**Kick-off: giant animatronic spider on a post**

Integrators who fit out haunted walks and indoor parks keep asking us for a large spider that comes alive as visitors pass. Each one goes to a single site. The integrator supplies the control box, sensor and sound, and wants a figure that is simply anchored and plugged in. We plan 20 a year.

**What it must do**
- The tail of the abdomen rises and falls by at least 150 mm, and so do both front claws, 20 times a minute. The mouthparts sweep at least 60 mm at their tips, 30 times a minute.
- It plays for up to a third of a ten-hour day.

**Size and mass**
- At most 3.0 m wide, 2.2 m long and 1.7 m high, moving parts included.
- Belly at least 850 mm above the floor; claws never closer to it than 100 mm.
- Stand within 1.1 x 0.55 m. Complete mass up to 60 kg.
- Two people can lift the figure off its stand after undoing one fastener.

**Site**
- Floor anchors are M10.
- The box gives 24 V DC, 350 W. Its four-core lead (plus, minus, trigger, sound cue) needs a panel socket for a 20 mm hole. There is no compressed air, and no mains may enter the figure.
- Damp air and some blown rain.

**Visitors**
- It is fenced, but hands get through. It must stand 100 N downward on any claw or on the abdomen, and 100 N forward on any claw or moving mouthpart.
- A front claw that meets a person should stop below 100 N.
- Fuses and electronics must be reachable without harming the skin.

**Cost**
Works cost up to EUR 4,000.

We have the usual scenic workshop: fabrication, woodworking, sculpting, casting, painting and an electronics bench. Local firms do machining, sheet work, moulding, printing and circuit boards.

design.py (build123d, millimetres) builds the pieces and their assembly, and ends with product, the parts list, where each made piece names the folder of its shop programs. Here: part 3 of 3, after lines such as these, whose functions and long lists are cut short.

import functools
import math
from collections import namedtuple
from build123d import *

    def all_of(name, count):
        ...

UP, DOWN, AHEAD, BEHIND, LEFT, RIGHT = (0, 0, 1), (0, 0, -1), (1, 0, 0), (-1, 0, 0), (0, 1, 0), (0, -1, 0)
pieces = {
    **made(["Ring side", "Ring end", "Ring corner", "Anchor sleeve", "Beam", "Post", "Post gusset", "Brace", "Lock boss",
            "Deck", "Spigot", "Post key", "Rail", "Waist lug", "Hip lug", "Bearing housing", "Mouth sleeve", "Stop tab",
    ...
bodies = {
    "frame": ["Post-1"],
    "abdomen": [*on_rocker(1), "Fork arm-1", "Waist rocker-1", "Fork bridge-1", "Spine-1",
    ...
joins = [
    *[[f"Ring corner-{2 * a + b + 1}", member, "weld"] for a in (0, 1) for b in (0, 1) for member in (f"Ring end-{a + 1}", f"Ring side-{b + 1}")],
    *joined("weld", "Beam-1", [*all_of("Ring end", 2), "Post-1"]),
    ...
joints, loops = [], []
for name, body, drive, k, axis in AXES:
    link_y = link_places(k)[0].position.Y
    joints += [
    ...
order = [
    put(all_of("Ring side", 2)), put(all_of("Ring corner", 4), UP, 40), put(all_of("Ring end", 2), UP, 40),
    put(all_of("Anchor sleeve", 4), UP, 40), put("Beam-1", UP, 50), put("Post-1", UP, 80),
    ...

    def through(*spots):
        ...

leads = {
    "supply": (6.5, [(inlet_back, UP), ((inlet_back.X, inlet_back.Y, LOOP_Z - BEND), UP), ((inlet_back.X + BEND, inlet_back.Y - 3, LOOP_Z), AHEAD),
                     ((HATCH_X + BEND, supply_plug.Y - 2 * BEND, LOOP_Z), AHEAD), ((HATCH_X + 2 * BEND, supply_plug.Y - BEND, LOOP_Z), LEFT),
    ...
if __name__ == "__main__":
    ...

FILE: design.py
    product = {
        "name": "Giant animatronic spider on a post",
        "yearly": 20,
        "pieces": pieces,
        "bodies": bodies,
        "joins": joins,
        "joints": joints,
        "loops": loops,
        "slings": [[name, "frame", body] for piece, body in (("Waist gaiter", "abdomen"), ("Hip gaiter", "front legs"), ("Palp gaiter", "mouthparts")) for name in all_of(piece, 2)],
        "drives": [
            {"joint": "abdomen crank", "by": ["Gear motor-1", "Gear motor output-1"], "rated": 8, "peak": 28, "speed": 150, "brake": False},
            {"joint": "leg crank", "by": ["Gear motor-2", "Gear motor output-2"], "rated": 8, "peak": 28, "speed": 150, "brake": False},
            {"joint": "mouth crank", "by": ["Mouth motor-1", "Mouth motor output-1"], "rated": 2.5, "peak": 7, "speed": 240, "brake": False},
        ],
        # Rails: 24 V, 14.6 A from the 350 W supply in the control box, which is left out. The box's latching stop button drops
        # a relay in this rail, and so cuts all three drives. 5 V, 30 mA from U1 on the motion board, for the controller.
        # Supply lead, 2 x 1.5 + 2 x 0.5 mm2, from the socket in the hatch to J1: 24 V, 0 V, the infrared trigger, the cue to the sound player.
        # Abdomen motor, 2.5 A, 7.5 A stalled: 4 A fuse F1, switch Q1 and shunt R14, lead 2 x 1.5 + 2 x 0.5 mm2 from J2, with its parking contact.
        # Leg motor, the same: F2, Q2 and R24, lead from J3. Mouth motor, 1 A, 4 A stalled: 2 A fuse F3, Q3 and R34, lead 4 x 0.5 mm2 from J4.
        # The controller ramps each motor up in turn and reads its shunt. Over 1.6 A (4.4 N m at a big crank, which needs 2.2; under 65 N at a claw
        # in mid stroke) or 0.6 A at the mouth, it stops all three within 20 ms. One stalled motor beside two that run draws 11 A at most.
        # It rests twice as long as it plays (50 W, so 17 W in the mean and 15 K in the bay), and longer while its own sensor reads over 55 C.
        # There are no brakes or encoders: the worms hold the pose. No lead crosses a joint.
        "cables": [{"d": d, "finish": "black rubber", "through": through(*spots)} for d, spots in leads.values()],
        "order": order,
        "show": [{"move": {"abdomen crank": 720, "leg crank": 720, "mouth crank": 1440}, "seconds": 6, "steady": True}],
        # It stands free only in the workshop: on show it is fenced off, and four M10 floor anchors go through the sleeves of the ring.
        "spec": {"grams": 49000, "volts": 24, "watts": 350,
                 "loads": [{"on": name, "newtons": 100, "way": list(direction)} for name, direction in (
                     ("Claw-2", DOWN), ("Claw-4", DOWN), ("Claw-4", AHEAD), ("Left palp-1", AHEAD), ("Spine-1", DOWN))]},
    }
